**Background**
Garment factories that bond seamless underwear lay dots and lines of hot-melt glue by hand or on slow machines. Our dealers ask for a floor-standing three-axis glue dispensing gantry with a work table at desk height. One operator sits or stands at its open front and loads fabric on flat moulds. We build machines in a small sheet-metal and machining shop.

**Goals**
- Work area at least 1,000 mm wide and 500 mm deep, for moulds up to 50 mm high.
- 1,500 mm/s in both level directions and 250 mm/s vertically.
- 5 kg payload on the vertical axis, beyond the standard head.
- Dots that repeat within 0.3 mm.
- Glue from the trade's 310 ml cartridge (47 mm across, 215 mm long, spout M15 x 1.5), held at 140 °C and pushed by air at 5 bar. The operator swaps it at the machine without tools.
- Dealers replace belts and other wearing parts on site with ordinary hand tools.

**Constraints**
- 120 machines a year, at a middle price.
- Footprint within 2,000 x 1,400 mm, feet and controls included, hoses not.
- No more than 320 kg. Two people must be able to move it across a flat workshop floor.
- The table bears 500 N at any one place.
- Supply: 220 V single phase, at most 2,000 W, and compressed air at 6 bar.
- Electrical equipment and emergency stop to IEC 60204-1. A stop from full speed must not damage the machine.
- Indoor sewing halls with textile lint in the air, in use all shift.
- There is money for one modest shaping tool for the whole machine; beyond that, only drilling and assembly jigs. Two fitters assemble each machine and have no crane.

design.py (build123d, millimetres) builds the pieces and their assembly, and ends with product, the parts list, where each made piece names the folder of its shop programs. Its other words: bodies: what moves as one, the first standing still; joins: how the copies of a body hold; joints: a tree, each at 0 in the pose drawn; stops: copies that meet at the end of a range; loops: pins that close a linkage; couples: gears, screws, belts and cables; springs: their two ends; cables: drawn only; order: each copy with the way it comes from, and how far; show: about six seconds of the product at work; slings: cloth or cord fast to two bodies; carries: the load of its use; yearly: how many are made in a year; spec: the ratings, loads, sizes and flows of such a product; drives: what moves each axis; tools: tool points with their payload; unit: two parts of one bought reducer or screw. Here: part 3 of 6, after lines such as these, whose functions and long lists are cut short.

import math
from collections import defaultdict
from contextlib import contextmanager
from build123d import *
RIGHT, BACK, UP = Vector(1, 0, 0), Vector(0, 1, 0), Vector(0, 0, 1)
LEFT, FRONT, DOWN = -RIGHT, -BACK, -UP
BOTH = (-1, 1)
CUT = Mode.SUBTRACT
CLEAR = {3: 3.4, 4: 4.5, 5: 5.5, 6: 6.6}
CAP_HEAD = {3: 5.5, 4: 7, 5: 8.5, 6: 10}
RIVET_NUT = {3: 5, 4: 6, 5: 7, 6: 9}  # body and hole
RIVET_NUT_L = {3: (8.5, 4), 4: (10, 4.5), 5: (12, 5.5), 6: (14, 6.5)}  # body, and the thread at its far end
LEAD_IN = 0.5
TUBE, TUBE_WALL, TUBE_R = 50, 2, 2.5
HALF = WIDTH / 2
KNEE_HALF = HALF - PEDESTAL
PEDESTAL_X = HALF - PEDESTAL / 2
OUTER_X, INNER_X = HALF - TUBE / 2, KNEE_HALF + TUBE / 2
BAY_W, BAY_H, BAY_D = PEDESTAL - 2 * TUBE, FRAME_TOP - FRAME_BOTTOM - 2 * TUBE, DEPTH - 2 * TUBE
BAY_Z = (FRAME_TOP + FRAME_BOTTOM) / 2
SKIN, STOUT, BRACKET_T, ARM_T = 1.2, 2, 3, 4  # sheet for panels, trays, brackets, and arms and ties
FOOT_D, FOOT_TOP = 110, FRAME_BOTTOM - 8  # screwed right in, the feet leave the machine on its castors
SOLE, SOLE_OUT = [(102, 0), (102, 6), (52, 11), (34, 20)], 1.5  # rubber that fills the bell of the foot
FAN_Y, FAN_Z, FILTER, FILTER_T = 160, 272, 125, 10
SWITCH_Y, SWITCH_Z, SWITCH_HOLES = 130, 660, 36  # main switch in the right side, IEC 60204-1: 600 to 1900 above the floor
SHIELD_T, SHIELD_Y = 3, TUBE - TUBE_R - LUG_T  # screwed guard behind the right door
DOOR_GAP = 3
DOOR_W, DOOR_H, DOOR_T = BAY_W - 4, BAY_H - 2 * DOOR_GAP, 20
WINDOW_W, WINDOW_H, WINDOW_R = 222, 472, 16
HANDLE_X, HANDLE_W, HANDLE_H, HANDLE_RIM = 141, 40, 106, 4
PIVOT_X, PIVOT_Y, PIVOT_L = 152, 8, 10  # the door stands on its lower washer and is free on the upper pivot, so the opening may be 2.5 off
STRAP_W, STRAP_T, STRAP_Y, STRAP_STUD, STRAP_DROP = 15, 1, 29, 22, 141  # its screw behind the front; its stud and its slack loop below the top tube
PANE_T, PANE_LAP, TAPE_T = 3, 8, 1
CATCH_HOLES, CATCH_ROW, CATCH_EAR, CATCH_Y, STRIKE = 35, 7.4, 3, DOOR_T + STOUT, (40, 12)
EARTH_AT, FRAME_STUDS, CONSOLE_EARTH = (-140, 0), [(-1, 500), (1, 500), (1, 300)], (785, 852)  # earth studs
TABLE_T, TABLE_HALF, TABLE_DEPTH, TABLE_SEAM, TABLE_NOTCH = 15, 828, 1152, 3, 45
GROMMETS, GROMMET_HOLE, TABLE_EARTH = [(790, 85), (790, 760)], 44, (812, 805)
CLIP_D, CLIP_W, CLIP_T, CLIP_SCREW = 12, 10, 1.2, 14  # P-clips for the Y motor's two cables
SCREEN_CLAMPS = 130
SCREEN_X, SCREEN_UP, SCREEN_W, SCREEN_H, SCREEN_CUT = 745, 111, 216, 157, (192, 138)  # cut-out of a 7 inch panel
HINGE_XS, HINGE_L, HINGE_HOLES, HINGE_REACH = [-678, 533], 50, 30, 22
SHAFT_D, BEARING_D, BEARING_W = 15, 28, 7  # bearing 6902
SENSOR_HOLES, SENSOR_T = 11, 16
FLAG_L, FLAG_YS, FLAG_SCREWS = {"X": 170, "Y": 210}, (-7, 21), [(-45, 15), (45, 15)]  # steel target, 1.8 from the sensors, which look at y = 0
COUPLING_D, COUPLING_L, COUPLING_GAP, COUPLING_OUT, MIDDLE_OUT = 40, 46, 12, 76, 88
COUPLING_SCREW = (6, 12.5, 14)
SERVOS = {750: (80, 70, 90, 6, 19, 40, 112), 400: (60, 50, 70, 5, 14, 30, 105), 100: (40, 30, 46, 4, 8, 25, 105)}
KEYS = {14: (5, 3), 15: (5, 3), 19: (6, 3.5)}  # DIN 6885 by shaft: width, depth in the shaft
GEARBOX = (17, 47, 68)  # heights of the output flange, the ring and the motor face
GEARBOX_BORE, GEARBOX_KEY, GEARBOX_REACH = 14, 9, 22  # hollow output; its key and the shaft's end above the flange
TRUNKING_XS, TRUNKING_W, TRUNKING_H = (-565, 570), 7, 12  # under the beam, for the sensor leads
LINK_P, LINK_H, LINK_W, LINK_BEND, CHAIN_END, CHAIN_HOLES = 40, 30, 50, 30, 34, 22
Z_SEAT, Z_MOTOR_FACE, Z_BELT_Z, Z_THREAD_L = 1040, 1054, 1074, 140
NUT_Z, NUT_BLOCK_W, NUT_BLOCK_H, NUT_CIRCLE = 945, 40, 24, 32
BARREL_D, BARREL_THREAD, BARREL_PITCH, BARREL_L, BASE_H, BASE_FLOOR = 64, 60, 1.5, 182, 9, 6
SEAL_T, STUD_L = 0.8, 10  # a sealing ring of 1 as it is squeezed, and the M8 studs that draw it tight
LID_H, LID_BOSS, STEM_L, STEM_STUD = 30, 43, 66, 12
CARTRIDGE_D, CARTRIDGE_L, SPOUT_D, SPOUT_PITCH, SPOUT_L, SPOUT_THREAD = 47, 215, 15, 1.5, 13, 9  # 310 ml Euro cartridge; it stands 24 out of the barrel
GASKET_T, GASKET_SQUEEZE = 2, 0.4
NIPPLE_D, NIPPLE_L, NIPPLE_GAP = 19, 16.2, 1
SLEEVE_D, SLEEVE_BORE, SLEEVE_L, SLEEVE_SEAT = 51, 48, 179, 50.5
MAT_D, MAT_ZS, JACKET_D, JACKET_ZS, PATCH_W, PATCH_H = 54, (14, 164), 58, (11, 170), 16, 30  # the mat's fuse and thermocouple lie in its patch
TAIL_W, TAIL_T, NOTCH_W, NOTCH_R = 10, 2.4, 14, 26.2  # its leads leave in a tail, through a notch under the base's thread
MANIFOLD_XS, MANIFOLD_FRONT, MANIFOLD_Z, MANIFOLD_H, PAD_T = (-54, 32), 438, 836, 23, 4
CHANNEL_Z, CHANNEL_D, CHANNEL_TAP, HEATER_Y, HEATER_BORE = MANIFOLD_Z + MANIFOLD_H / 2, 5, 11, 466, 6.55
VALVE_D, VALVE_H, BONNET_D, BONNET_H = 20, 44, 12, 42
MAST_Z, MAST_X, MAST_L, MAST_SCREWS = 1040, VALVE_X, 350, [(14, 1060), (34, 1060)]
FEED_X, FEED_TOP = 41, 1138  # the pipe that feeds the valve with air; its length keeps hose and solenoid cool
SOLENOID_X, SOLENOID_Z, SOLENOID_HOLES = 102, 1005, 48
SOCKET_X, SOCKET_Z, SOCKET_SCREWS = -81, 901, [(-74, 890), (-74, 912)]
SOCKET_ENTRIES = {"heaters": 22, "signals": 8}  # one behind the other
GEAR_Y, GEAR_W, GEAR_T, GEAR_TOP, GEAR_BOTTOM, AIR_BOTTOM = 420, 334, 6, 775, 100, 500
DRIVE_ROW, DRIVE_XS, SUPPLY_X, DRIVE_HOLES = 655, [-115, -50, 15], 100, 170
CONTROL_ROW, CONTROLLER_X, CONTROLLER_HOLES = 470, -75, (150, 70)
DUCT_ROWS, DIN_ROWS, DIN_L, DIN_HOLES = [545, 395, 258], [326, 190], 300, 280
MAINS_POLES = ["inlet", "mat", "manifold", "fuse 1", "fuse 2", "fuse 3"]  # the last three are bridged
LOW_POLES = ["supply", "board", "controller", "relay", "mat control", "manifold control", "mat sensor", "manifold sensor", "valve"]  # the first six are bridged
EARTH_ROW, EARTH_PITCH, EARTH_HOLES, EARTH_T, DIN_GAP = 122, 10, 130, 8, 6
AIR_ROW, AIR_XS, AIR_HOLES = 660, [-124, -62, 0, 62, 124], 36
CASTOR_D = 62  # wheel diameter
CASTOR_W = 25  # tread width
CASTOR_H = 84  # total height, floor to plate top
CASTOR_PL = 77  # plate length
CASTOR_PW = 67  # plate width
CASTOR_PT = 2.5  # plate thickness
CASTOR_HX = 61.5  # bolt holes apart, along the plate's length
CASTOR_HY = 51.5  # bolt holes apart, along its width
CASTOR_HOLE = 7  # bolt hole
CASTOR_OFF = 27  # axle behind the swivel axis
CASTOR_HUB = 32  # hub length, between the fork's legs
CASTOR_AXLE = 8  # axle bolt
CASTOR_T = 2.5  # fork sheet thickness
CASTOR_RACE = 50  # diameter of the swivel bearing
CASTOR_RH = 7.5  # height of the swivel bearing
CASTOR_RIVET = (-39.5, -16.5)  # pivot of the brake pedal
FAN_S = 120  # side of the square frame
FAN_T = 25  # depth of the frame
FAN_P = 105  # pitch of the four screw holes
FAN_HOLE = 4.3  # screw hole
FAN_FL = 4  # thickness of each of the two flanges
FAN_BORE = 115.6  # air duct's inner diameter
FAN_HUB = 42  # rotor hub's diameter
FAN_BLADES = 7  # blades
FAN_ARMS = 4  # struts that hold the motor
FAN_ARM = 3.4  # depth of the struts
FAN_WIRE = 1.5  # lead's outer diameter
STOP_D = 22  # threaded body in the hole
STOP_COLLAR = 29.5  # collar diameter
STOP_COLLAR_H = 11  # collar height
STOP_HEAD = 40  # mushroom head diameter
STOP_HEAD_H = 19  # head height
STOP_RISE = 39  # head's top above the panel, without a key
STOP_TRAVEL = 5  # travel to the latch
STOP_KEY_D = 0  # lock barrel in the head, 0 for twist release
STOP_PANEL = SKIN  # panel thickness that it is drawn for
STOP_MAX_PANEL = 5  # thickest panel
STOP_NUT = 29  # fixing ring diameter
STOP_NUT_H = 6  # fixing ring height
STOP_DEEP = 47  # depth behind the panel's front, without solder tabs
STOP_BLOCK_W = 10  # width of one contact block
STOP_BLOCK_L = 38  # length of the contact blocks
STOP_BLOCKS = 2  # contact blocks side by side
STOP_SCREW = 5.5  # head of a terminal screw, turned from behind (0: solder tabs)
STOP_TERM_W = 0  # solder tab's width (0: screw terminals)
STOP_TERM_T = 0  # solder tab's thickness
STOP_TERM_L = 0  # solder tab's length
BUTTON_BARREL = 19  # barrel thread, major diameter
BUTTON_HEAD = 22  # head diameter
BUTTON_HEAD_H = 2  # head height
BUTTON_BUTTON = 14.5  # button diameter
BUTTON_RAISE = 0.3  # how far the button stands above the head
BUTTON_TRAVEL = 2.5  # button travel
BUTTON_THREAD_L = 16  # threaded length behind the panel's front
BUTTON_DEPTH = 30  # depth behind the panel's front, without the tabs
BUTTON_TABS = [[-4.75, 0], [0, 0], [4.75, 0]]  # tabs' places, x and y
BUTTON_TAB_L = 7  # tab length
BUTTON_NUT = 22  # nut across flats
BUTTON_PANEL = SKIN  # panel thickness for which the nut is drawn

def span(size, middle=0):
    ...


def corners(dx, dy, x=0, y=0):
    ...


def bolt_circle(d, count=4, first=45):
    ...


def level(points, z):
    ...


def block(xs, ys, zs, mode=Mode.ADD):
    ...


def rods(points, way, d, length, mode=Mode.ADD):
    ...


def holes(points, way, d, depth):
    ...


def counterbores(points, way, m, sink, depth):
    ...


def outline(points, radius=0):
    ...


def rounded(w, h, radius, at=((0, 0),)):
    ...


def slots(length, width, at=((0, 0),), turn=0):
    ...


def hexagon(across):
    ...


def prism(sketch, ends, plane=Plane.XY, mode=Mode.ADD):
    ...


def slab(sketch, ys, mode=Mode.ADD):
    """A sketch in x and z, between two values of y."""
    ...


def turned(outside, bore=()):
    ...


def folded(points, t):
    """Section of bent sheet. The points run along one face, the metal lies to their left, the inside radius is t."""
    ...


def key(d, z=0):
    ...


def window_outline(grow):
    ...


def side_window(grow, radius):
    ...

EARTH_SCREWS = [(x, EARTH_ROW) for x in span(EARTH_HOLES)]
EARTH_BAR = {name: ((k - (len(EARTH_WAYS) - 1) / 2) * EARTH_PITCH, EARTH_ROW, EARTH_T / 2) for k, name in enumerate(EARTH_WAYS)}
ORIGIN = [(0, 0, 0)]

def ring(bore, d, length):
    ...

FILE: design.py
def make_coupling_hub():
    """Clamp hub of a jaw coupling; its two jaws reach through the middle plane."""
    half = COUPLING_GAP / 2
    with BuildPart() as part:
        turned([(COUPLING_D, half), (COUPLING_D, COUPLING_L / 2 - 2), (COUPLING_D - 4, COUPLING_L / 2)], [(SHAFT_D, half), (SHAFT_D, COUPLING_L / 2)])
        for s in BOTH:
            block((s * 9, s * 19), span(9), (1 - half, half))
        block(span(1.5), (0, COUPLING_D), (half, COUPLING_L), CUT)
        holes([COUPLING_SCREW], RIGHT, 9, 14)
        holes([COUPLING_SCREW], LEFT, CLEAR[5], COUPLING_SCREW[0])
        holes([COUPLING_SCREW], LEFT, 5, 26)
    return part.part


def make_green_coupling_hub():
    return make_coupling_hub()


def make_coupling_spider():
    with BuildPart() as part:
        rods([(0, 0, -COUPLING_GAP / 2)], UP, COUPLING_D - 1, COUPLING_GAP)
        for s in BOTH:
            block((s * 9, s * 20), span(9), span(COUPLING_GAP), CUT)
            block(span(9), (s * 9, s * 20), span(COUPLING_GAP), CUT)
    return part.part


def make_ball_screw():
    """The shoulder under the bearings is z = 0."""
    with BuildPart() as part:
        turned([(11, -Z_THREAD_L), (12, 0.5 - Z_THREAD_L), (12, 0), (10, 0), (10, 20.5), (8, 20.5), (8, 40)])
        block(span(8), (3.5, 5), (21, 40), CUT)
    return part.part


def make_ball_nut():
    with BuildPart() as part:
        turned([(40, -10), (40, 0), (24, 0), (24, 30)], [(12, -10), (12, 30)])
        for s in BOTH:
            block(span(40), (s * 15, s * 20), (-10, 0), CUT)
        holes(level(bolt_circle(NUT_CIRCLE), 0), DOWN, CLEAR[4], 10)
    return part.part


def make_bearing_lock_nut():
    with BuildPart() as part:
        rods(ORIGIN, UP, 13, 2.5)
        prism(hexagon(14), (2.5, 8))
        holes(ORIGIN, UP, 10, 8)
    return part.part


# ---------------------------------------------------------------- bought: motors and gearbox

def servo_flange(watts):
    side, pilot, circle, bolt, shaft, *_ = SERVOS[watts]
    prism(rounded(side, side, side / 15), (-8, 0))
    rods(ORIGIN, UP, pilot, 2.5)
    holes(level(bolt_circle(circle), 0), DOWN, CLEAR[bolt], 8)
    holes([(0, 0, 3)], DOWN, shaft + 0.1, 11)


def servo_case(watts):
    """Stator and encoder cap behind the flange, with the two sockets toward +x."""
    side, _, circle, bolt, shaft, _, length = SERVOS[watts]
    prism(rounded(side, side, side / 15), (24 - length, -8))
    prism(rounded(side - 3, side - 3, side / 6), (-length, 24 - length))
    holes(level(bolt_circle(circle + 4), -8), DOWN, CAP_HEAD[bolt] + 6, length)
    for z in (12 - length, 38 - length):
        block((0, side / 2 + 10), span(16), span(16, z))
    holes([(0, 0, -8)], DOWN, shaft + 0.1, length - 22)
    holes([(0, 0, -18)], DOWN, side / 2 + 0.6, length - 55)


def servo_rotor(watts):
    side, _, _, _, shaft, out, length = SERVOS[watts]
    rods([(0, 0, out)], DOWN, shaft, out + length - 15)
    rods([(0, 0, -18.1)], DOWN, side / 2, length - 55.2)


def make_y_motor():
    with BuildPart() as part:
        servo_flange(750)
        servo_case(750)
    return part.part


def make_y_motor_rotor():
    with BuildPart() as part:
        servo_rotor(750)
        key(SERVOS[750][4], 24)
    return part.part


def make_x_motor():
    with BuildPart() as part:
        servo_case(400)
    return part.part


def make_x_motor_flange():
    with BuildPart() as part:
        servo_flange(400)
    return part.part


def make_x_motor_rotor():
    with BuildPart() as part:
        servo_rotor(400)
    return part.part


def make_z_motor():
    with BuildPart() as part:
        servo_flange(100)
        servo_case(100)
    return part.part


def make_z_motor_rotor():
    with BuildPart() as part:
        servo_rotor(100)
        block(span(8), (3.5, 5), (6, 25), CUT)
    return part.part


def make_gearbox_flange():
    side, pilot, circle, bolt, *_ = SERVOS[400]
    with BuildPart() as part:
        prism(rounded(side, side, 4), (0, 8))
        turned([(pilot, -3), (pilot, 8), (side - 1, 8), (side - 1, GEARBOX[0])])
        holes(level(bolt_circle(circle), 0), UP, CLEAR[bolt], 8)
        holes([(0, 0, -3)], UP, 23.1, 30)
    return part.part


def make_gearbox_ring():
    with BuildPart() as part:
        turned([(SERVOS[400][0], z) for z in GEARBOX[:2]], [(48, z) for z in GEARBOX[:2]])
    return part.part


def make_gearbox_adapter():
    side, pilot, circle, bolt, *_ = SERVOS[400]
    with BuildPart() as part:
        prism(rounded(side, side, 4), GEARBOX[1:])
        holes(level(bolt_circle(circle), GEARBOX[2]), DOWN, bolt, 30)
        holes([(0, 0, GEARBOX[2])], DOWN, pilot + 0.05, 3)
        holes([(0, 0, GEARBOX[2])], DOWN, 26.1, 30)
    return part.part


def make_gearbox_output():
    width, deep = KEYS[GEARBOX_BORE]
    with BuildPart() as part:
        turned([(23, -3), (23, GEARBOX[0] + 0.1), (46, GEARBOX[0] + 0.1), (46, 34)])
        holes([(0, 0, GEARBOX_REACH + 2)], DOWN, GEARBOX_BORE, 30)
        block(span(width), (0, GEARBOX_BORE / 2 + width - deep + 0.3), (-3, GEARBOX_REACH), CUT)
    return part.part


def make_gearbox_input():
    with BuildPart() as part:
        turned([(32, 34.1), (32, GEARBOX[1] - 0.1), (26, GEARBOX[1] - 0.1), (26, 63)])
        holes([(0, 0, 63)], DOWN, SERVOS[400][4], 26)
    return part.part


# ---------------------------------------------------------------- bought: cable chain and sensors

def chain_cheeks(x, toward, pin):
    """One end of a link: the inner cheeks with their pins, or the outer cheeks with their holes."""
    out = LINK_W / 2
    for s in BOTH:
        y = s * (out - 6.2 if pin else out - 3)
        rods([(x, y, 0)], BACK * s, LINK_H - 0.4, 3)
        block((x, x + toward * 24), (y, y + 3 * s), span(LINK_H - 0.4))
        rods([(x, y, 0)], BACK * s, 8 if pin else 8.2, 6.2, Mode.ADD if pin else CUT)
        block((x + toward * 16, x + toward * 24), (s * (out - 6.2), s * out), span(LINK_H - 0.4))


def make_chain_link():
    with BuildPart() as part:
        chain_cheeks(0, -1, False)
        chain_cheeks(-LINK_P, 1, True)
        for s in BOTH:
            block(span(18, -LINK_P / 2), span(LINK_W - 12.8), (s * (LINK_H / 2 - 2.5), s * (LINK_H / 2 - 0.2)))
            block(span(8, -LINK_P / 2), span(LINK_W), (s * (LINK_H / 2 - 2.5), s * LINK_H / 2))
    return part.part


def chain_end(pin):
    with BuildPart() as part:
        chain_cheeks(0, 1, pin)
        block((16, CHAIN_END + 10), span(LINK_W), (-LINK_H / 2, 3 - LINK_H / 2))
        holes([(CHAIN_END, s * CHAIN_HOLES / 2, -LINK_H / 2) for s in BOTH], UP, CLEAR[4], 3)
        block((16, 22), span(LINK_W - 6), span(LINK_H - 4))  # strain-relief clamp; its rubber lining is left out
        block((16, 22), span(32), span(16), CUT)
    return part.part


def make_chain_fixed_end():
    return chain_end(True)


def make_chain_moving_end():
    return chain_end(False)


def make_sensor_trunking():
    with BuildPart() as part:
        prism(rounded(TRUNKING_W, TRUNKING_H, 1), TRUNKING_XS, Plane.YZ)
        block(TRUNKING_XS, span(TRUNKING_W - 2), span(TRUNKING_H - 2), CUT)
    return part.part


def make_cable_clip():
    """P-clip; the cables run along y."""
    loop, bend, end = (CLIP_D + CLIP_T) / 2, 1 + CLIP_T / 2, CLIP_SCREW + CLIP_W / 2
    middle, upper = loop + CLIP_T / 2, 1.5 * CLIP_T + 0.2
    fall = math.asin((middle - upper - bend) / (loop + bend))
    knee = (loop + bend) * math.cos(fall)
    with BuildPart() as part:
        with BuildLine(Plane.XZ) as path:
            Line((end, CLIP_T / 2), (0, CLIP_T / 2))
            CenterArc((0, middle), loop, -90, -270 - math.degrees(fall))
            CenterArc((knee, upper + bend), bend, 180 - math.degrees(fall), 90 + math.degrees(fall))
            Line((knee, upper), (end, upper))
        with BuildSketch(Plane((end, 0, CLIP_T / 2), BACK, LEFT)):
            Rectangle(CLIP_W, CLIP_T)
        sweep(path=path.line)
        holes([(CLIP_SCREW, 0, 0)], UP, CLEAR[4], 3 * CLIP_T)
    return part.part


def make_proximity_sensor():
    """Seats on z = 0 and looks along +y."""
    with BuildPart() as part:
        prism(rounded(18, 34, 1.5, [(0, -3)]), (0, SENSOR_T))
        holes([(s * SENSOR_HOLES / 2, 0, 0) for s in BOTH], UP, CLEAR[3], SENSOR_T)
    return part.part


# ---------------------------------------------------------------- bought: head

def make_glue_cartridge():
    # Without its glue and plunger
    bore = CARTRIDGE_D - 1
    with BuildPart() as part:
        turned([(12, -SPOUT_L), (12, -SPOUT_THREAD), (SPOUT_D, -SPOUT_THREAD), (SPOUT_D, 0), (CARTRIDGE_D, 0), (CARTRIDGE_D, CARTRIDGE_L)],
               [(9, -SPOUT_L), (9, 1.5), (bore, 1.5), (bore, CARTRIDGE_L)])
    return part.part


def make_heater_mat():
    low, high = MAT_ZS
    with BuildPart() as part:
        rods([(0, 0, low)], UP, JACKET_D, PATCH_H)
        block((-JACKET_D, 0), span(PATCH_W), MAT_ZS, Mode.INTERSECT)
        rods([(0, 0, low)], UP, MAT_D, high - low)
        holes([(0, 0, low)], UP, SLEEVE_D, high - low)
        block((-NOTCH_R - TAIL_T, -NOTCH_R), span(TAIL_W), (-BASE_H, low))
    return part.part


def make_insulating_jacket():
    low, high = JACKET_ZS
    with BuildPart() as part:
        rods([(0, 0, low)], UP, JACKET_D, high - low)
        holes([(0, 0, low)], UP, MAT_D, high - low)
        block((-JACKET_D, 0), span(PATCH_W), (low, MAT_ZS[0] + PATCH_H), CUT)
    return part.part


def make_cap_gasket():
    """Oversize, so that it stays in the cap's recess."""
    return ring(38, 48, GASKET_T)


# The PTFE rings are sold 1 thick, and drawn as their threads squeeze them
def make_sealing_ring():
    return ring(8.2, 11.9, SEAL_T)


def make_small_sealing_ring():
    return ring(6.2, 9.9, SEAL_T)


def make_spout_sealing_ring():
    return ring(SPOUT_D + 0.2, NIPPLE_D - 0.1, SEAL_T)


def make_air_sealing_ring():
    return ring(16.2, VALVE_D - 0.1, SEAL_T)


def o_ring(bore, cord):
    with BuildPart() as part:
        Torus((bore + cord) / 2, cord / 2)
    return part.part


def make_needle_seal():
    return o_ring(2.8, 1.5)


def make_piston_seal():
    return o_ring(11.2, 1.5)


def make_nipple_seal():
    return o_ring(6.5, 1.5)


def make_cartridge_heater():
    return ring(0, 6.5, 60)


def make_thermocouple():
    with BuildPart() as part:
        rods(ORIGIN, DOWN, 4, 6)
        prism(hexagon(7), (0, 5))
    return part.part


def make_air_stem():
    with BuildPart() as part:
        turned([(6, -STEM_STUD), (6, STEM_L - 10), (9, STEM_L - 10), (9, STEM_L)], [(3, -STEM_STUD), (3, STEM_L - 6), (5, STEM_L - 6), (5, STEM_L)])
        prism(hexagon(10), (0, 4))
        holes(ORIGIN, UP, 3, 4)
    return part.part


def make_air_elbow():
    """Banjo that swivels on its M5 bolt; the 8 mm pipe leaves along +x."""
    z = FEED_X - MANIFOLD_XS[1]
    with BuildPart() as part:
        rods(ORIGIN, DOWN, 5, 4)
        block((-8, 12), span(16), (0, 16))
        prism(hexagon(8), (16, 19))
        rods([(12, 0, z)], RIGHT, 13, 7)
        holes([(0, 0, -4)], UP, 2.5, z + 5)
        holes([(19, 0, z)], LEFT, 8, 10)
        holes([(9, 0, z)], LEFT, 3.5, 11)
    return part.part


def make_pipe_elbow():
    with BuildPart() as part:
        rods([(0, 0, -12)], UP, 13, 26)
        rods([(0, 0, 7)], RIGHT, 12, 20)
        holes(ORIGIN, DOWN, 8, 12)
        holes(ORIGIN, UP, 5, 8)
        holes([(-2, 0, 7)], RIGHT, 6, 22)
    return part.part


def make_flow_control():
    """M5 elbow with a needle knob; the hose leaves along +x."""
    with BuildPart() as part:
        rods(ORIGIN, DOWN, 5, 4)
        turned([(9, 0), (9, 5), (16, 7), (16, 20), (10, 24)])
        rods([(-12, 0, 14)], RIGHT, 13, 32)
        rods([(-12, 0, 14)], LEFT, 9, 8)
        holes([(0, 0, -4)], UP, 2.5, 19)
        holes([(-1, 0, 14)], RIGHT, 6, 21)
    return part.part


def make_feed_pipe():
    return ring(4, 8, FEED_TOP - CHANNEL_Z - 9)


def make_mast():
    with BuildPart() as part:
        rods(ORIGIN, DOWN, 6, MAST_L)
    return part.part


def make_mast_sleeve():
    return ring(6.4, 12, 90)


def make_solenoid_valve():
    with BuildPart() as part:
        prism(rounded(38, 62, 2), (0, 16))
        prism(rounded(34, 36, 3), (16, 22))
        holes([(0, s * SOLENOID_HOLES / 2, 0) for s in BOTH], UP, CLEAR[3], 16)
        holes([(-19, 14, 6)], RIGHT, 6, 10)  # inlet
        holes([(-12, 31, 6)], FRONT, 6, 10)  # outlet
    return part.part


def make_solenoid_plug():
    with BuildPart() as part:
        prism(rounded(14, 24, 2, [(-9, 0)]), (22, 27))
    return part.part


def make_heater_socket():
    with BuildPart() as part:
        prism(rounded(26, 40, 2), (0, 16))
        block((-13, 3), span(40), (16, 30))
        holes([(x - SOCKET_X, z - SOCKET_Z, 0) for x, z in SOCKET_SCREWS], UP, CLEAR[3], 16)
        rods([(-5, 20, z) for z in SOCKET_ENTRIES.values()], BACK, 9, 42)
    return part.part


# ---------------------------------------------------------------- bought: body fittings

def make_levelling_foot():
    with BuildPart() as part:
        turned([(FOOT_D, SOLE_OUT), (FOOT_D, 7), (FOOT_D - 6, 10), (58, 15), (34, 27), (16, 27), (16, FOOT_TOP)], [(SOLE[0][0], SOLE_OUT), *SOLE[1:], (0, SOLE[-1][1])])
        prism(hexagon(30), (27, 39))
    return part.part


def make_foot_sole():
    with BuildPart() as part:
        turned(SOLE)
    return part.part


def make_door_handle():
    """Flush pull; two spring barbs snap behind the door's skin."""
    w, h = HANDLE_W - 2 * HANDLE_RIM - 0.4, HANDLE_H - 2 * HANDLE_RIM - 0.4
    with BuildPart() as part:
        slab(rounded(HANDLE_W, HANDLE_H, 3), (-2.5, 0))
        slab(rounded(w, h, 1.5), (0, 15))
        for s in BOTH:
            prism(outline([(s * w / 2, SKIN), (s * (w / 2 + 0.7), SKIN), (s * w / 2, 6)]), span(20))
        slab(rounded(w - 3, h - 5, 2), (-2.5, 13.5), CUT)
        block((w / 2 - 8, w / 2), (-2.5, -0.5), span(h - 4))
    return part.part


def make_door_pivot():
    with BuildPart() as part:
        turned([(5, -PIVOT_L - 12), (5, -PIVOT_L), (6, -PIVOT_L), (6, 0), (10, 0), (10, 4.5)])
        prism(hexagon(3), (2, 4.5), mode=CUT)
    return part.part


def make_pivot_washer():
    return ring(6.2, 11, DOOR_GAP)


def make_check_strap():
    """From its stud on the shut door down in a loop, and up to its screw under the top tube, which is z = 0."""
    door, down, up = SKIN + 1, 8, DOOR_T + 2.5
    lay = [(door, 7 - STRAP_STUD), (door, -STRAP_STUD - 10), (down, -STRAP_STUD - 24), (down, -STRAP_DROP), (up, -STRAP_DROP), (up, -STRAP_T), (STRAP_Y + 6.5, -STRAP_T)]
    with BuildPart() as part:
        prism(folded(lay, STRAP_T), span(STRAP_W), Plane.YZ)
        holes([(0, door, -STRAP_STUD)], BACK, CLEAR[4], STRAP_T)
        holes([(0, STRAP_Y, 0)], DOWN, CLEAR[4], STRAP_T)
    return part.part


def make_magnetic_catch():
    with BuildPart() as part:
        block(span(46), (0.8, 14), (0, CATCH_EAR))
        block(span(24), (0.8, 14), (0, 13))
        block(span(20), (0, 0.8), (2, 11))  # poles
        prism(slots(6, 3.5, [(x, CATCH_ROW) for x in span(CATCH_HOLES)], 90), (0, CATCH_EAR), mode=CUT)
    return part.part

def make_earth_stud():
    with BuildPart() as part:
        turned([(6, 0), (6, 1), (4, 1), (4, 12)])
    return part.part


def make_strap_stud():
    return make_earth_stud()


def make_flap_hinge():
    """The leaf on the rear tube, with the pin, which lies behind the machine."""
    with BuildPart() as part:
        block(span(HINGE_L), (-30, 4.5), (0, 2))
        rods([(-HINGE_L / 2, 4.5, 4)], RIGHT, 8, HINGE_L)
        block(span(HINGE_L / 2 + 0.4), (0, 9), (0, 8), CUT)
        rods([(-HINGE_L / 2, 4.5, 4)], RIGHT, 5, HINGE_L)
        holes([(s * HINGE_HOLES / 2, -HINGE_REACH, 0) for s in BOTH], UP, CLEAR[4], 2)
    return part.part


def make_flap_hinge_leaf():
    with BuildPart() as part:
        block(span(HINGE_L), (-SKIN - 2, -SKIN), (6, 30))
        block(span(HINGE_L / 2), (-SKIN, 4.5), (6, 8))
        rods([(-HINGE_L / 4, 4.5, 4)], RIGHT, 8, HINGE_L / 2)
        holes([(-HINGE_L / 4, 4.5, 4)], RIGHT, 5, HINGE_L / 2)
        holes([(s * HINGE_HOLES / 2, 0, HINGE_REACH) for s in BOTH], FRONT, CLEAR[4], 4)
    return part.part


def make_grommet():
    d, under = GROMMET_HOLE, -TABLE_T
    with BuildPart() as part:
        turned([(d - 1, under - 3), (d + 1.6, under), (d, under), (d, 0), (d + 8, 0), (d + 6, 2)], [(d - 4, under - 3), (d - 4, 2)])
    return part.part


def make_mains_plug():
    """CEE 7/7; the cord enters at the origin."""
    with BuildPart() as part:
        turned([(13, 0), (16, 20), (37, 34), (37, 52)])
        rods([(x, 0, 52) for x in span(19)], UP, 4.8, 19)
    return part.part


def make_cable_gland():
    with BuildPart() as part:
        turned([(16, -8), (16, 5.5), (21, 5.5), (21, 19), (15, 25)])
        prism(hexagon(19), (0, 3.5))
        holes([(0, 0, -8)], UP, 9, 33)
    return part.part


def make_gland_nut():
    with BuildPart() as part:
        prism(hexagon(22), (0, 5))
        holes(ORIGIN, UP, 16, 5)
    return part.part


def make_blanking_plug():
    with BuildPart() as part:
        turned([(15.5, -SKIN - 3), (17.5, -SKIN), (16.5, -SKIN), (16.5, 0), (21, 0), (20, 1.5)])
        holes(ORIGIN, DOWN, 13, SKIN + 3)
    return part.part


def make_fan_filter():
    with BuildPart() as part:
        prism(rounded(FILTER, FILTER, 5), (0, FILTER_T))
        prism(rounded(92, 5, 1, [(0, 8 * k) for k in range(-6, 7)]), (0, FILTER_T), mode=CUT)
        counterbores(level(corners(FAN_P, FAN_P), FILTER_T), DOWN, 4, 5, FILTER_T)
    return part.part


def make_fan_guard():
    with BuildPart() as part:
        prism(rounded(FAN_S, FAN_S, 6), (0, 1))
        prism(rounded(46, 8, 1, [(25 * s, 10 * k) for s in BOTH for k in range(-4, 5)]), (0, 1), mode=CUT)
        holes(level(corners(FAN_P, FAN_P), 0), UP, CLEAR[4], 1)
    return part.part


def rivet_nut(m):
    d, (length, thread) = RIVET_NUT[m], RIVET_NUT_L[m]
    with BuildPart() as part:  # without the collar that setting folds up
        turned([(d, -length), (d, -LEAD_IN), (d + 2 * LEAD_IN, 0)], [(m, -length), (m, thread - length), (0.8 * d, thread - length), (0.8 * d, 0)])
    return part.part


def make_catch_rivet_nut():
    return rivet_nut(3)


def make_hood_rivet_nut():
    return rivet_nut(4)


def make_pivot_rivet_nut():
    return rivet_nut(5)


def make_castor_rivet_nut():
    return rivet_nut(6)


def make_toothed_washer():
    with BuildPart() as part:
        turned([(8, 0), (8, 0.5)], [(4.3, 0), (4.3, 0.5)])
    return part.part


def make_door_window_tape():
    with BuildPart() as part:
        slab(window_outline(PANE_LAP), (SKIN, SKIN + TAPE_T))
        slab(window_outline(1), (SKIN, SKIN + TAPE_T), CUT)
    return part.part


def make_wall_window_tape():
    with BuildPart() as part:
        prism(side_window(PANE_LAP, 4), span(TAPE_T), Plane.YZ)
        prism(side_window(1, WINDOW_R), span(TAPE_T), Plane.YZ, CUT)
    return part.part


def make_touchscreen():
    with BuildPart() as part:
        prism(rounded(SCREEN_W, SCREEN_H, 4), (0, 5))
        prism(rounded(SCREEN_CUT[0] - 1, SCREEN_CUT[1] - 1, 2), (-32, 0))
        for x, y in corners(SCREEN_CLAMPS, SCREEN_CUT[1] - 1):
            block(span(14.1, x), span(6, y), (-16, -7.9), CUT)
    return part.part


def make_touchscreen_face():
    with BuildPart() as part:
        prism(rounded(SCREEN_W - 16, SCREEN_H - 8, 3), (5, 6))
        block(span(154), span(88), (5, 6), CUT)
    return part.part


def make_touchscreen_glass():
    with BuildPart() as part:
        block(span(154), span(88), (5, 5.8))
    return part.part


def make_touchscreen_clamp():
    with BuildPart() as part:
        block(span(14), (-3, 9), (-16, -8))
        holes([(0, 5, -8)], DOWN, 4, 8)
    return part.part


# ---------------------------------------------------------------- bought: switchgear and air set

def book_case(depth):
    block(span(50), span(160), (0, depth))
    block(span(50), span(DRIVE_HOLES + 12), (0, 2))
    holes([(0, s * DRIVE_HOLES / 2, 0) for s in BOTH], UP, CLEAR[4], 2)


def make_servo_drive():
    with BuildPart() as part:
        book_case(150)
        for k in range(9):  # heat sink
            block((15, 25), span(160), span(8, 15 + 14 * k), CUT)
        block((-21, -9), (-70, 20), (150, 162))  # power terminals
        block((2, 16), (-10, 35), (150, 160))  # control plug
        block((2, 16), (-60, -35), (150, 160))  # encoder plug
        block(span(36), (52, 68), (149, 150), CUT)
    return part.part


def make_power_supply():
    with BuildPart() as part:
        book_case(110)
        block(span(36), (-72, -56), (110, 120))
        block(span(36), (56, 72), (110, 120))
        prism(slots(34, 3, [(0, 8 * k) for k in range(-5, 6)]), (108, 110), mode=CUT)
    return part.part


def make_motion_controller():
    with BuildPart() as part:
        block(span(CONTROLLER_HOLES[0] + 12), span(90), (0, 2))
        block(span(CONTROLLER_HOLES[0] - 12), span(90), (2, 34))
        for s in BOTH:
            block(span(120), span(10, s * 37), (34, 44))
        holes(level(corners(*CONTROLLER_HOLES), 0), UP, CLEAR[4], 2)
    return part.part


def make_din_rail():
    half = [(13.5, 0), (13.5, 6.5), (17.5, 6.5), (17.5, 7.5), (12.5, 7.5), (12.5, 1)]  # EN 60715, 35 x 7.5
    with BuildPart() as part:
        prism(outline(half + [(-y, z) for y, z in reversed(half)]), span(DIN_L), Plane.YZ)
        holes([(s * DIN_HOLES / 2, 0, 0) for s in BOTH], UP, CLEAR[4], 1)
    return part.part


def make_wiring_duct():
    with BuildPart() as part:
        block(span(DIN_L), span(25), (0, 45))
        block(span(DIN_L), span(22), (1, 45), CUT)
        prism(rounded(8, 40, 1, [(20 * k, 0) for k in range(-7, 8)]), (10, 45), mode=CUT)
        holes([(s * DIN_HOLES / 2, 0, 0) for s in BOTH], UP, CLEAR[4], 1)
    return part.part


def din_device(width, height, depth, poles):
    """Clips over the lips of a 35 mm rail; screw terminals above and below its nose."""
    with BuildPart() as part:
        block(span(width), span(height), (4, depth - 16))
        block(span(width), span(min(45, height - 24)), (depth - 16, depth))
        block(span(width), span(35.1), (6.45, 7.5), CUT)
        block(span(width), span(33.6), (4, 7.5), CUT)
        holes([((k + 0.5) * width / poles - width / 2, s * (height / 2 - 6), depth - 16) for k in range(poles) for s in BOTH], DOWN, 4.5, 5)
    return part.part


# Width, height, depth and poles
DIN_DEVICES = {"Circuit breaker": (36, 82, 76, 2), "Mains filter": (50, 85, 60, 3), "Contactor": (45, 78, 88, 5), "Fuse holder": (52.5, 81, 64, 3),
               "Mains terminal block": (6.2 * len(MAINS_POLES), 68, 56, len(MAINS_POLES)), "Terminal block": (6.2 * len(LOW_POLES), 68, 56, len(LOW_POLES)),
               "Safety relay": (45, 99, 112, 6), "Temperature controller": (45, 90, 100, 6), "Solid state relay": (22.5, 90, 100, 2)}


def make_circuit_breaker():
    with BuildPart() as part:
        add(din_device(*DIN_DEVICES["Circuit breaker"]))
        block(span(30), (2, 10), (76, 86))
    return part.part


def make_mains_filter():
    return din_device(*DIN_DEVICES["Mains filter"])


def make_fuse_holder():
    return din_device(*DIN_DEVICES["Fuse holder"])


def make_contactor():
    return din_device(*DIN_DEVICES["Contactor"])


def make_terminal_block():
    return din_device(*DIN_DEVICES["Terminal block"])


def make_mains_terminal_block():
    return din_device(*DIN_DEVICES["Mains terminal block"])


def make_earth_bar():
    with BuildPart() as part:
        block(span(EARTH_HOLES + 12), span(10, EARTH_ROW), (0, EARTH_T))
        holes(level(EARTH_SCREWS, 0), UP, CLEAR[4], EARTH_T)
        holes(list(EARTH_BAR.values()), UP, 4.5, EARTH_T)
    return part.part


def make_main_switch():
    """Behind the panel, whose face is z = 0."""
    with BuildPart() as part:
        prism(rounded(45, 45, 3), (-SKIN - 36, -SKIN))
        holes(level(corners(SWITCH_HOLES, SWITCH_HOLES), -SKIN), DOWN, 4, 12)
        holes(ORIGIN, DOWN, 6.1, 20)
    return part.part


def make_main_switch_plate():
    with BuildPart() as part:
        prism(rounded(48, 48, 3), (0, 5))
        holes(level(corners(SWITCH_HOLES, SWITCH_HOLES), 0), UP, CLEAR[4], 5)
        holes(ORIGIN, UP, 6.1, 5)
    return part.part


def make_main_switch_knob():
    with BuildPart() as part:
        turned([(6, -20), (6, 5.1), (29, 5.1), (29, 11)])
        prism(rounded(34, 9, 3), (11, 25))
        holes([(10, -5, 18)], BACK, 6.5, 10)  # for a padlock
    return part.part


def make_safety_relay():
    return din_device(*DIN_DEVICES["Safety relay"])


def make_temperature_controller():
    return din_device(*DIN_DEVICES["Temperature controller"])


def make_solid_state_relay():
    return din_device(*DIN_DEVICES["Solid state relay"])


def air_unit():
    """Body with a port on each side, on its wall bracket."""
    block(span(48), (-20, 42), (0, 2))
    block(span(40), span(40), (2, 50))
    holes([(s * AIR_HOLES / 2, 34, 0) for s in BOTH], UP, CLEAR[4], 2)
    rods([(-28, 0, 30)], RIGHT, 14, 56)
    holes([(-28, 0, 30)], RIGHT, 8, 56)


def make_air_shutoff_valve():
    with BuildPart() as part:
        air_unit()
        rods([(0, 20, 30)], BACK, 30, 12)
        block(span(40), (32, 44), span(10, 30))
    return part.part


def make_pressure_regulator():
    with BuildPart() as part:
        air_unit()
        rods([(0, 20, 30)], BACK, 26, 42)
        rods([(0, 0, 50)], UP, 38, 20)
    return part.part


def make_filter_regulator():
    with BuildPart() as part:
        add(make_pressure_regulator())
        rods([(0, -20, 30)], FRONT, 34, 70)
        rods([(0, -90, 30)], FRONT, 10, 14)
    return part.part


def make_pressure_switch():
    with BuildPart() as part:
        air_unit()
        block(span(30), span(30), (50, 62))
        rods([(0, -28, 30)], BACK, 12, 8)
        holes([(0, -28, 30)], BACK, 6, 28)
    return part.part


# ---------------------------------------------------------------- bought: castor, fan, buttons

def make_castor_plate():
    with BuildPart() as plate:
        with Locations((0, 0, -CASTOR_PT / 2)):
            Box(CASTOR_PL, CASTOR_PW, CASTOR_PT)
        fillet(plate.edges().filter_by(Axis.Z), 2.5 * CASTOR_PT)
        with GridLocations(CASTOR_HX, CASTOR_HY, 2, 2):
            Hole(CASTOR_HOLE / 2)
        with Locations((0, 0, -CASTOR_PT)):  # upper ball race
            Cone(0.36 * CASTOR_RACE, 0.46 * CASTOR_RACE, 0.45 * CASTOR_RH, rotation=(180, 0, 0), align=(Align.CENTER, Align.CENTER, Align.MIN))
        floor = CASTOR_PT + CASTOR_RH + CASTOR_T
        with Locations((0, 0, -(floor + CASTOR_PT) / 2 - 0.2)):  # king pin, riveted under the fork
            Cylinder(CASTOR_AXLE / 2 + 1, floor + 0.4 - CASTOR_PT)
        with Locations((0, 0, -floor - 0.2)):
            Cone(0.8 * CASTOR_AXLE + 1, 0.6 * CASTOR_AXLE, 0.3 * CASTOR_AXLE, rotation=(180, 0, 0), align=(Align.CENTER, Align.CENTER, Align.MIN))
    return plate.part


def make_castor_fork():
    top, axle = -CASTOR_PT - CASTOR_RH, CASTOR_D / 2 - CASTOR_H
    with BuildPart() as fork:
        with BuildSketch(Plane.YZ):  # bent sheet: a crown and two legs
            with Locations((0, top - CASTOR_H)):
                RectangleRounded(CASTOR_HUB + 2 * CASTOR_T, 2 * CASTOR_H, 2.5 * CASTOR_T)
                RectangleRounded(CASTOR_HUB, 2 * CASTOR_H - 2 * CASTOR_T, 1.5 * CASTOR_T, mode=Mode.SUBTRACT)
        extrude(amount=2 * CASTOR_D, both=True)
        with BuildSketch(Plane.XZ):  # outline from the side
            with Locations((-CASTOR_OFF, axle)):
                Circle(1.3 * CASTOR_AXLE)
            with Locations((0, top - CASTOR_RH / 2)):
                Rectangle(CASTOR_RACE, CASTOR_RH)
            with Locations(CASTOR_RIVET):
                Circle(5)
            make_hull()
        extrude(amount=CASTOR_D, both=True, mode=Mode.INTERSECT)
        with Locations((-CASTOR_RACE / 2 - CASTOR_D, 0, top)):  # the crown is open above the pedal
            Box(2 * CASTOR_D, CASTOR_HUB, 6 * CASTOR_T, mode=Mode.SUBTRACT)
        with Locations((0, 0, top)):  # lower ball race
            Cone(CASTOR_RACE / 2, 0.46 * CASTOR_RACE, 0.5 * CASTOR_RH, align=(Align.CENTER, Align.CENTER, Align.MIN))
        with Locations((0, 0, top)):
            Cylinder(CASTOR_AXLE / 2 + 1.1, 3 * CASTOR_RH, mode=Mode.SUBTRACT)
        with Locations(Location((-CASTOR_OFF, 0, axle), (90, 0, 0))):
            Cylinder(CASTOR_AXLE / 2, CASTOR_HUB + 2 * CASTOR_T + 1.6 * CASTOR_AXLE)
        for side in (-1, 1):  # bolt head and nut
            with BuildSketch(Plane((-CASTOR_OFF, side * (CASTOR_HUB / 2 + CASTOR_T), axle), (1, 0, 0), (0, side, 0))):
                RegularPolygon(0.8 * CASTOR_AXLE, 6, major_radius=False)
            extrude(amount=0.65 * CASTOR_AXLE)
        with Locations(Location((CASTOR_RIVET[0], 0, CASTOR_RIVET[1]), (90, 0, 0))):
            Cylinder(2.5, CASTOR_HUB + 2 * CASTOR_T + 2)  # the pedal's rivet
    return fork.part


def make_castor_wheel():
    with BuildPart() as wheel:
        with Locations(Location((-CASTOR_OFF, 0, CASTOR_D / 2 - CASTOR_H), (90, 0, 0))):
            Cylinder(CASTOR_D / 2, CASTOR_W)
        fillet(wheel.edges().filter_by(GeomType.CIRCLE), 0.16 * CASTOR_W)
        for side in (-1, 1):
            with Locations(Location((-CASTOR_OFF, side * CASTOR_W / 2, CASTOR_D / 2 - CASTOR_H), (90, 0, 0))):
                Cylinder(0.38 * CASTOR_D, 0.06 * CASTOR_W, mode=Mode.SUBTRACT)  # the rim lies in from the tread
                Cylinder(0.33 * CASTOR_D, 0.6 * CASTOR_W, mode=Mode.SUBTRACT)
        with Locations(Location((-CASTOR_OFF, 0, CASTOR_D / 2 - CASTOR_H), (90, 0, 0))):
            Cylinder(0.9 * CASTOR_AXLE + 2, CASTOR_HUB - 0.4)
            Cylinder(CASTOR_AXLE / 2 + 0.1, 2 * CASTOR_HUB, mode=Mode.SUBTRACT)
    return wheel.part


def make_castor_pedal():
    x, z = CASTOR_RIVET
    tip = -CASTOR_OFF - CASTOR_D / 2 - 22.7
    with BuildPart() as pedal:
        with BuildSketch(Plane.XZ):
            with Locations((x, z)):
                Circle(4)
            with Locations((x - 0.18 * CASTOR_D, z - 2)):
                Circle(1.3)
            make_hull()
        extrude(amount=CASTOR_HUB / 2 - 0.4, both=True)
        with BuildSketch(Plane.XZ):  # tread plate for the foot
            with Locations((x - 0.18 * CASTOR_D, z - 2), (tip, z - 0.1 * CASTOR_D)):
                Circle(1.3)
            make_hull()
        extrude(amount=CASTOR_HUB / 2 - 0.4, both=True)
        with Locations(Location((x, 0, z), (90, 0, 0))):
            Cylinder(2.6, 2 * CASTOR_HUB, mode=Mode.SUBTRACT)
    return pedal.part


def make_fan_frame():
    with BuildPart() as frame:
        with BuildSketch(Plane.XY, Plane.XY.offset(FAN_T - FAN_FL)):
            RectangleRounded(FAN_S, FAN_S, (FAN_S - FAN_P) * 0.42)
        extrude(amount=FAN_FL)
        with Locations((0, 0, FAN_T / 2)):
            Cylinder(FAN_S / 2 - 0.2, FAN_T)
            Cylinder(FAN_BORE / 2, FAN_T, mode=Mode.SUBTRACT)
        with Locations((0, 0, FAN_ARM / 2)):
            Cylinder(FAN_HUB / 2, FAN_ARM)  # motor's base, with the circuit board inside
        reach = (FAN_BORE + 1 - FAN_HUB) / 2 + 1
        for k in range(FAN_ARMS):
            with Locations(Location((0, 0, 0), (0, 0, 360 / FAN_ARMS * k - 90)) * Location((FAN_HUB / 2 - 1 + reach / 2, 0, FAN_ARM / 2))):
                Box(reach, 2 * FAN_WIRE + 1.4, FAN_ARM)
        with Locations(*[(x, y, FAN_T / 2) for x in (-FAN_P / 2, FAN_P / 2) for y in (-FAN_P / 2, FAN_P / 2)]):
            Cylinder(FAN_HOLE, FAN_T)  # closed corners, which bear the screws
            Cylinder(FAN_HOLE / 2, FAN_T, mode=Mode.SUBTRACT)
        with Locations((0, -FAN_HUB / 2 + 1 - FAN_S / 2, FAN_WIRE / 2)):
            Box(2 * FAN_WIRE + 0.1, FAN_S, FAN_WIRE + 0.1, mode=Mode.SUBTRACT)  # the leads' channel, out through the flange
    return frame.part


def make_fan_rotor():
    low, high = FAN_ARM + 0.4, FAN_T - 0.5
    tall, tip = high - low - 0.8, FAN_BORE / 2 - 0.012 * FAN_S - 0.1
    with BuildPart() as blade:
        for r, lean in ((FAN_HUB / 2 - 0.6, 48), (tip + 2, 28)):
            c, s = math.cos(math.radians(lean)), math.sin(math.radians(lean))
            half = tall / s / 2 * 0.94
            with BuildSketch(Plane((r, 0, (low + high) / 2), (0, c, s), (1, 0, 0))):
                with BuildLine():
                    ThreePointArc((-half, 0), (0, half * 0.14 + 0.5 + FAN_S / 150), (half, 0))
                    ThreePointArc((half, 0), (0, half * 0.14), (-half, 0))
                make_face()
        loft()
        with Locations((0, 0, (low + high) / 2)):
            Cylinder(tip, high - low, mode=Mode.INTERSECT)
    with BuildPart() as rotor:
        with Locations((0, 0, (low + high) / 2)):
            Cylinder(FAN_HUB / 2, high - low)
        fillet(rotor.edges().group_by(Axis.Z)[-1], FAN_HUB * 0.04)
        for k in range(FAN_BLADES):
            add(blade.part.rotate(Axis.Z, 360 / FAN_BLADES * k))
    return rotor.part


def make_stop_body():
    with BuildPart() as body:
        Cylinder(STOP_COLLAR / 2, STOP_COLLAR_H, align=(Align.CENTER, Align.CENTER, Align.MIN))
        fillet(body.edges().group_by(Axis.Z)[-1], 1.2)
        Cylinder(STOP_D / 2, STOP_MAX_PANEL + STOP_NUT_H + 2, rotation=(180, 0, 0), align=(Align.CENTER, Align.CENTER, Align.MIN))
        with Locations((0, 0, STOP_COLLAR_H)):
            Cylinder(0.41 * STOP_D + 0.15, 2 * STOP_TRAVEL + 2, mode=Mode.SUBTRACT)  # the head's stem slides here
    return body.part


def make_stop_head():
    with BuildPart() as head:
        with Locations((0, 0, STOP_RISE - STOP_HEAD_H / 2)):
            Cylinder(STOP_HEAD / 2, STOP_HEAD_H)
        fillet(head.edges().group_by(Axis.Z)[-1], 0.5 * STOP_HEAD_H)
        fillet(head.edges().group_by(Axis.Z)[0], 1.5)
        with Locations((0, 0, STOP_COLLAR_H - 0.8)):
            Cylinder(0.41 * STOP_D, STOP_RISE - STOP_COLLAR_H - 2, align=(Align.CENTER, Align.CENTER, Align.MIN))
        if STOP_KEY_D:
            with Locations((0, 0, STOP_RISE - 1)):
                Cylinder(STOP_KEY_D / 2, 5, align=(Align.CENTER, Align.CENTER, Align.MIN))
            with Locations((0, 0, STOP_RISE + 4)):
                Box(2, 0.55 * STOP_KEY_D, 6, mode=Mode.SUBTRACT)  # keyway
        else:
            with BuildSketch(Plane.XY.offset(STOP_RISE)):  # arrows that show the way to turn
                for a in (0, 120, 240):
                    SlotArc(CenterArc((0, 0), 0.19 * STOP_HEAD, a, 60), 0.035 * STOP_HEAD)
                    with Locations(Location((0.19 * STOP_HEAD * math.cos(math.radians(a)), 0.19 * STOP_HEAD * math.sin(math.radians(a)), 0), (0, 0, a + 30))):
                        RegularPolygon(0.07 * STOP_HEAD, 3)
            extrude(amount=-0.7, mode=Mode.SUBTRACT)
    return head.part


def make_stop_nut():
    with BuildPart() as nut:
        with Locations((0, 0, -STOP_PANEL - STOP_NUT_H / 2)):
            Cylinder(STOP_NUT / 2, STOP_NUT_H)
            with PolarLocations(STOP_NUT / 2, 12):
                Cylinder(0.05 * STOP_NUT, STOP_NUT_H, mode=Mode.SUBTRACT)
            Cylinder(STOP_D / 2, STOP_NUT_H, mode=Mode.SUBTRACT)
    return nut.part


def make_stop_contacts():
    top = -STOP_MAX_PANEL - STOP_NUT_H - 2
    with BuildPart() as contacts:
        with Locations((0, 0, top - 3)):
            Box(STOP_COLLAR, STOP_COLLAR, 6)  # coupling on the body's end
        fillet(contacts.edges().filter_by(Axis.Z), 2)
        with Locations((0, 0, (top - 6 - STOP_DEEP) / 2)):
            with GridLocations(STOP_BLOCK_W, 0, STOP_BLOCKS, 1):
                Box(STOP_BLOCK_W - 0.3, STOP_BLOCK_L, STOP_DEEP + top - 6)
        if STOP_SCREW:
            with GridLocations(STOP_BLOCK_W, STOP_BLOCK_L, STOP_BLOCKS, 2):
                with Locations((0, 0, 8 - STOP_DEEP)):
                    Box(4.5, 12, 4.5, mode=Mode.SUBTRACT)  # the wire goes in at the block's end
            with GridLocations(STOP_BLOCK_W, STOP_BLOCK_L - 10, STOP_BLOCKS, 2):
                with Locations((0, 0, -STOP_DEEP)):
                    Cylinder(STOP_SCREW / 2 + 0.5, 6, mode=Mode.SUBTRACT)
                with Locations((0, 0, 2.2 - STOP_DEEP)):
                    Cylinder(STOP_SCREW / 2, 2.4)  # terminal screw, sunk
                with Locations((0, 0, 1 - STOP_DEEP)):
                    Box(STOP_SCREW, 1, 1.6, mode=Mode.SUBTRACT)
        else:
            with Locations((0, 0, -STOP_DEEP - STOP_TERM_L / 2)):
                with GridLocations(STOP_BLOCK_W, STOP_BLOCK_L - 1.6 * STOP_TERM_W, STOP_BLOCKS, 2):
                    Box(STOP_TERM_W, STOP_TERM_T, STOP_TERM_L)
    return contacts.part


def make_button_body():
    with BuildPart() as body:
        with Locations((0, 0, BUTTON_HEAD_H / 2)):
            Cylinder(BUTTON_HEAD / 2, BUTTON_HEAD_H)
        chamfer(body.edges().sort_by(Axis.Z)[-1], 0.8)
        with Locations((0, 0, -BUTTON_THREAD_L / 2)):
            Cylinder(BUTTON_BARREL / 2, BUTTON_THREAD_L)
        with Locations((0, 0, -BUTTON_DEPTH / 2)):
            Cylinder(BUTTON_BARREL / 2 - 1, BUTTON_DEPTH)  # plastic switch block
        with Locations(*[(x, y, -BUTTON_DEPTH - BUTTON_TAB_L / 2) for x, y in BUTTON_TABS]):
            Box(0.5, 2.2 if BUTTON_BARREL < 14 else 2.8, BUTTON_TAB_L)
        with Locations(*[Location((x, y, -BUTTON_DEPTH - BUTTON_TAB_L + 2), (0, 90, 0)) for x, y in BUTTON_TABS]):
            Cylinder(0.6, 1, mode=Mode.SUBTRACT)
        with Locations((0, 0, BUTTON_HEAD_H - 2.6 - BUTTON_TRAVEL)):
            Cylinder(BUTTON_BUTTON / 2 + 0.1, 9, align=(Align.CENTER, Align.CENTER, Align.MIN), mode=Mode.SUBTRACT)
    return body.part


def make_button_plunger():
    with BuildPart() as button:
        with Locations((0, 0, BUTTON_HEAD_H - 2.5)):
            Cylinder(BUTTON_BUTTON / 2, 2.5 + BUTTON_RAISE, align=(Align.CENTER, Align.CENTER, Align.MIN))
        fillet(button.edges().sort_by(Axis.Z)[-1], 0.25)
    return button.part


def make_button_nut():
    with BuildPart() as nut:
        with BuildSketch(Plane.XY.offset(-BUTTON_PANEL)):
            RegularPolygon(BUTTON_NUT / 2, 6, major_radius=False)
            Circle(BUTTON_BARREL / 2 + 0.04, mode=Mode.SUBTRACT)
        extrude(amount=-3)
    return nut.part


# ---------------------------------------------------------------- where each copy sits, in the order of assembly

PLACES, BODIES, JOINS, JOINTS, LOOPS, SLINGS, STEPS = defaultdict(list), defaultdict(list), [], [], [], [], [[]]
HOME = Location()
FASTENERS = {"Cap screw": "ISO4762", "Button screw": "ISO7380", "Countersunk screw": "ISO10642", "Set screw": "ISO4026", "Nut": "ISO4032", "Lock nut": "ISO10511"}
LOCKED = ", thread lock"


def at(origin, z_dir=UP, x_dir=None):
    return Location(Plane(origin, x_dir=x_dir, z_dir=z_dir))


def point(base, *p):
    return [round(v, 3) for v in (base * Pos(*p)).position] if p else point(base, 0, 0, 0)


def direction(base, way):
    return [round(v, 6) for v in (base * Pos(way)).position - base.position]


def place(piece, where, body="frame"):
    PLACES[piece].append(where)
    BODIES[body].append(f"{piece}-{len(PLACES[piece])}")
    return BODIES[body][-1]


def put(copies, way, travel, base=HOME, then=()):
    """then: the further moves that lead out of the machine."""
    way_in = {"path": [direction(base, way * travel), *then]} if then else {"from": direction(base, way), "travel": travel}
    STEPS[-1].append({"put": copies, **(way_in if STEPS[-1] else {})})
    return copies


def fit(piece, where, way=UP, travel=60, body="frame", base=HOME, **joins):
    """One copy, brought in from that way; joins name what it is welded, pressed or glued to."""
    copy, = put([place(piece, base * where, body)], way, travel, base)
    JOINS.extend([copy, other, how] for how, others in joins.items() for other in others)
    return copy


def unit(pieces, where, way, travel, body="frame", base=HOME):
    return put([place(piece, base * where, body) for piece in pieces], way, travel, base)


def thread_in(piece, where, body, how="threaded"):
    STEPS[-1].append({"put": [place(piece, where, body)], "in_place": how})
    return BODIES[body][-1]


def screws(m, length, points, way, body="frame", base=HOME, kind="Cap screw", then=(), locked=None):
    """Cap screws, set screws and all that ride on an axis go in with medium thread lock."""
    locked = (kind in ("Cap screw", "Set screw") or body != "frame") if locked is None else locked
    return put([place(f"{kind} M{m}x{length}" + LOCKED * locked, base * at(p, way), body) for p in points], way, length + 1, base, then)


def nuts(m, points, way, body="frame", base=HOME, travel=10, kind="Nut", then=()):
    return put([place(f"{kind} M{m}", base * at(p, way), body) for p in points], way, travel, base, then)


def earth_screw(where, body="frame", length=8):
    """The lead's ring lug goes under the head."""
    fit("Toothed washer", HOME, UP, 15, body, where)
    screws(4, length, [(0, 0, 0.5)], UP, body, where, "Button screw", locked=False)


def earth_nut(stud, body="frame", then=()):
    put([place("Toothed washer", stud * Pos(0, 0, 1), body)], UP, 15, stud, then)
    put([place("Nut M4", stud * Pos(0, 0, 1.5), body)], UP, 15, stud, then)


def frame_stud(side, z):
    return at((side * OUTER_X, TUBE, z), BACK)


def sensor_flag(where, body, piece="Sensor flag"):
    fit(piece, HOME, UP, 20, body, where)
    screws(4, 8, level(FLAG_SCREWS, SKIN), UP, body, where, "Button screw")


def set_screw(where, r, z, length, body):
    screws(4, length, [(0, r + length, z)], BACK, body, where, "Set screw")


@contextmanager
def group(name, way, travel, base=HOME, then=()):
    STEPS.append([])
    yield
    steps = STEPS.pop()
    STEPS[-1].append({"group": name, "steps": steps})
    put(["@" + name], way, travel, base, then)


def hinge(name, on, where, axis=UP, **more):
    JOINTS.append({"name": name, "type": "hinge", "on": on, "moves": name, "at": point(where), "axis": direction(where, axis), **more})


SERVICE_BAYS = [(-PEDESTAL_X, BAY_W, "Narrow"), (0, 2 * KNEE_HALF, "Wide"), (PEDESTAL_X, BAY_W, "Narrow")]
GEAR, AIR = (at((s * PEDESTAL_X, GEAR_Y, 0), FRONT, RIGHT) for s in (1, -1))
CONSOLE_STUD = at((CONSOLE_EARTH[0], SKIN, CONSOLE_EARTH[1]), BACK)
SHIELD, SWITCH = at((PEDESTAL_X, SHIELD_Y, BAY_Z), FRONT, RIGHT), at((HALF - TUBE_R, SWITCH_Y, SWITCH_Z), RIGHT, UP)
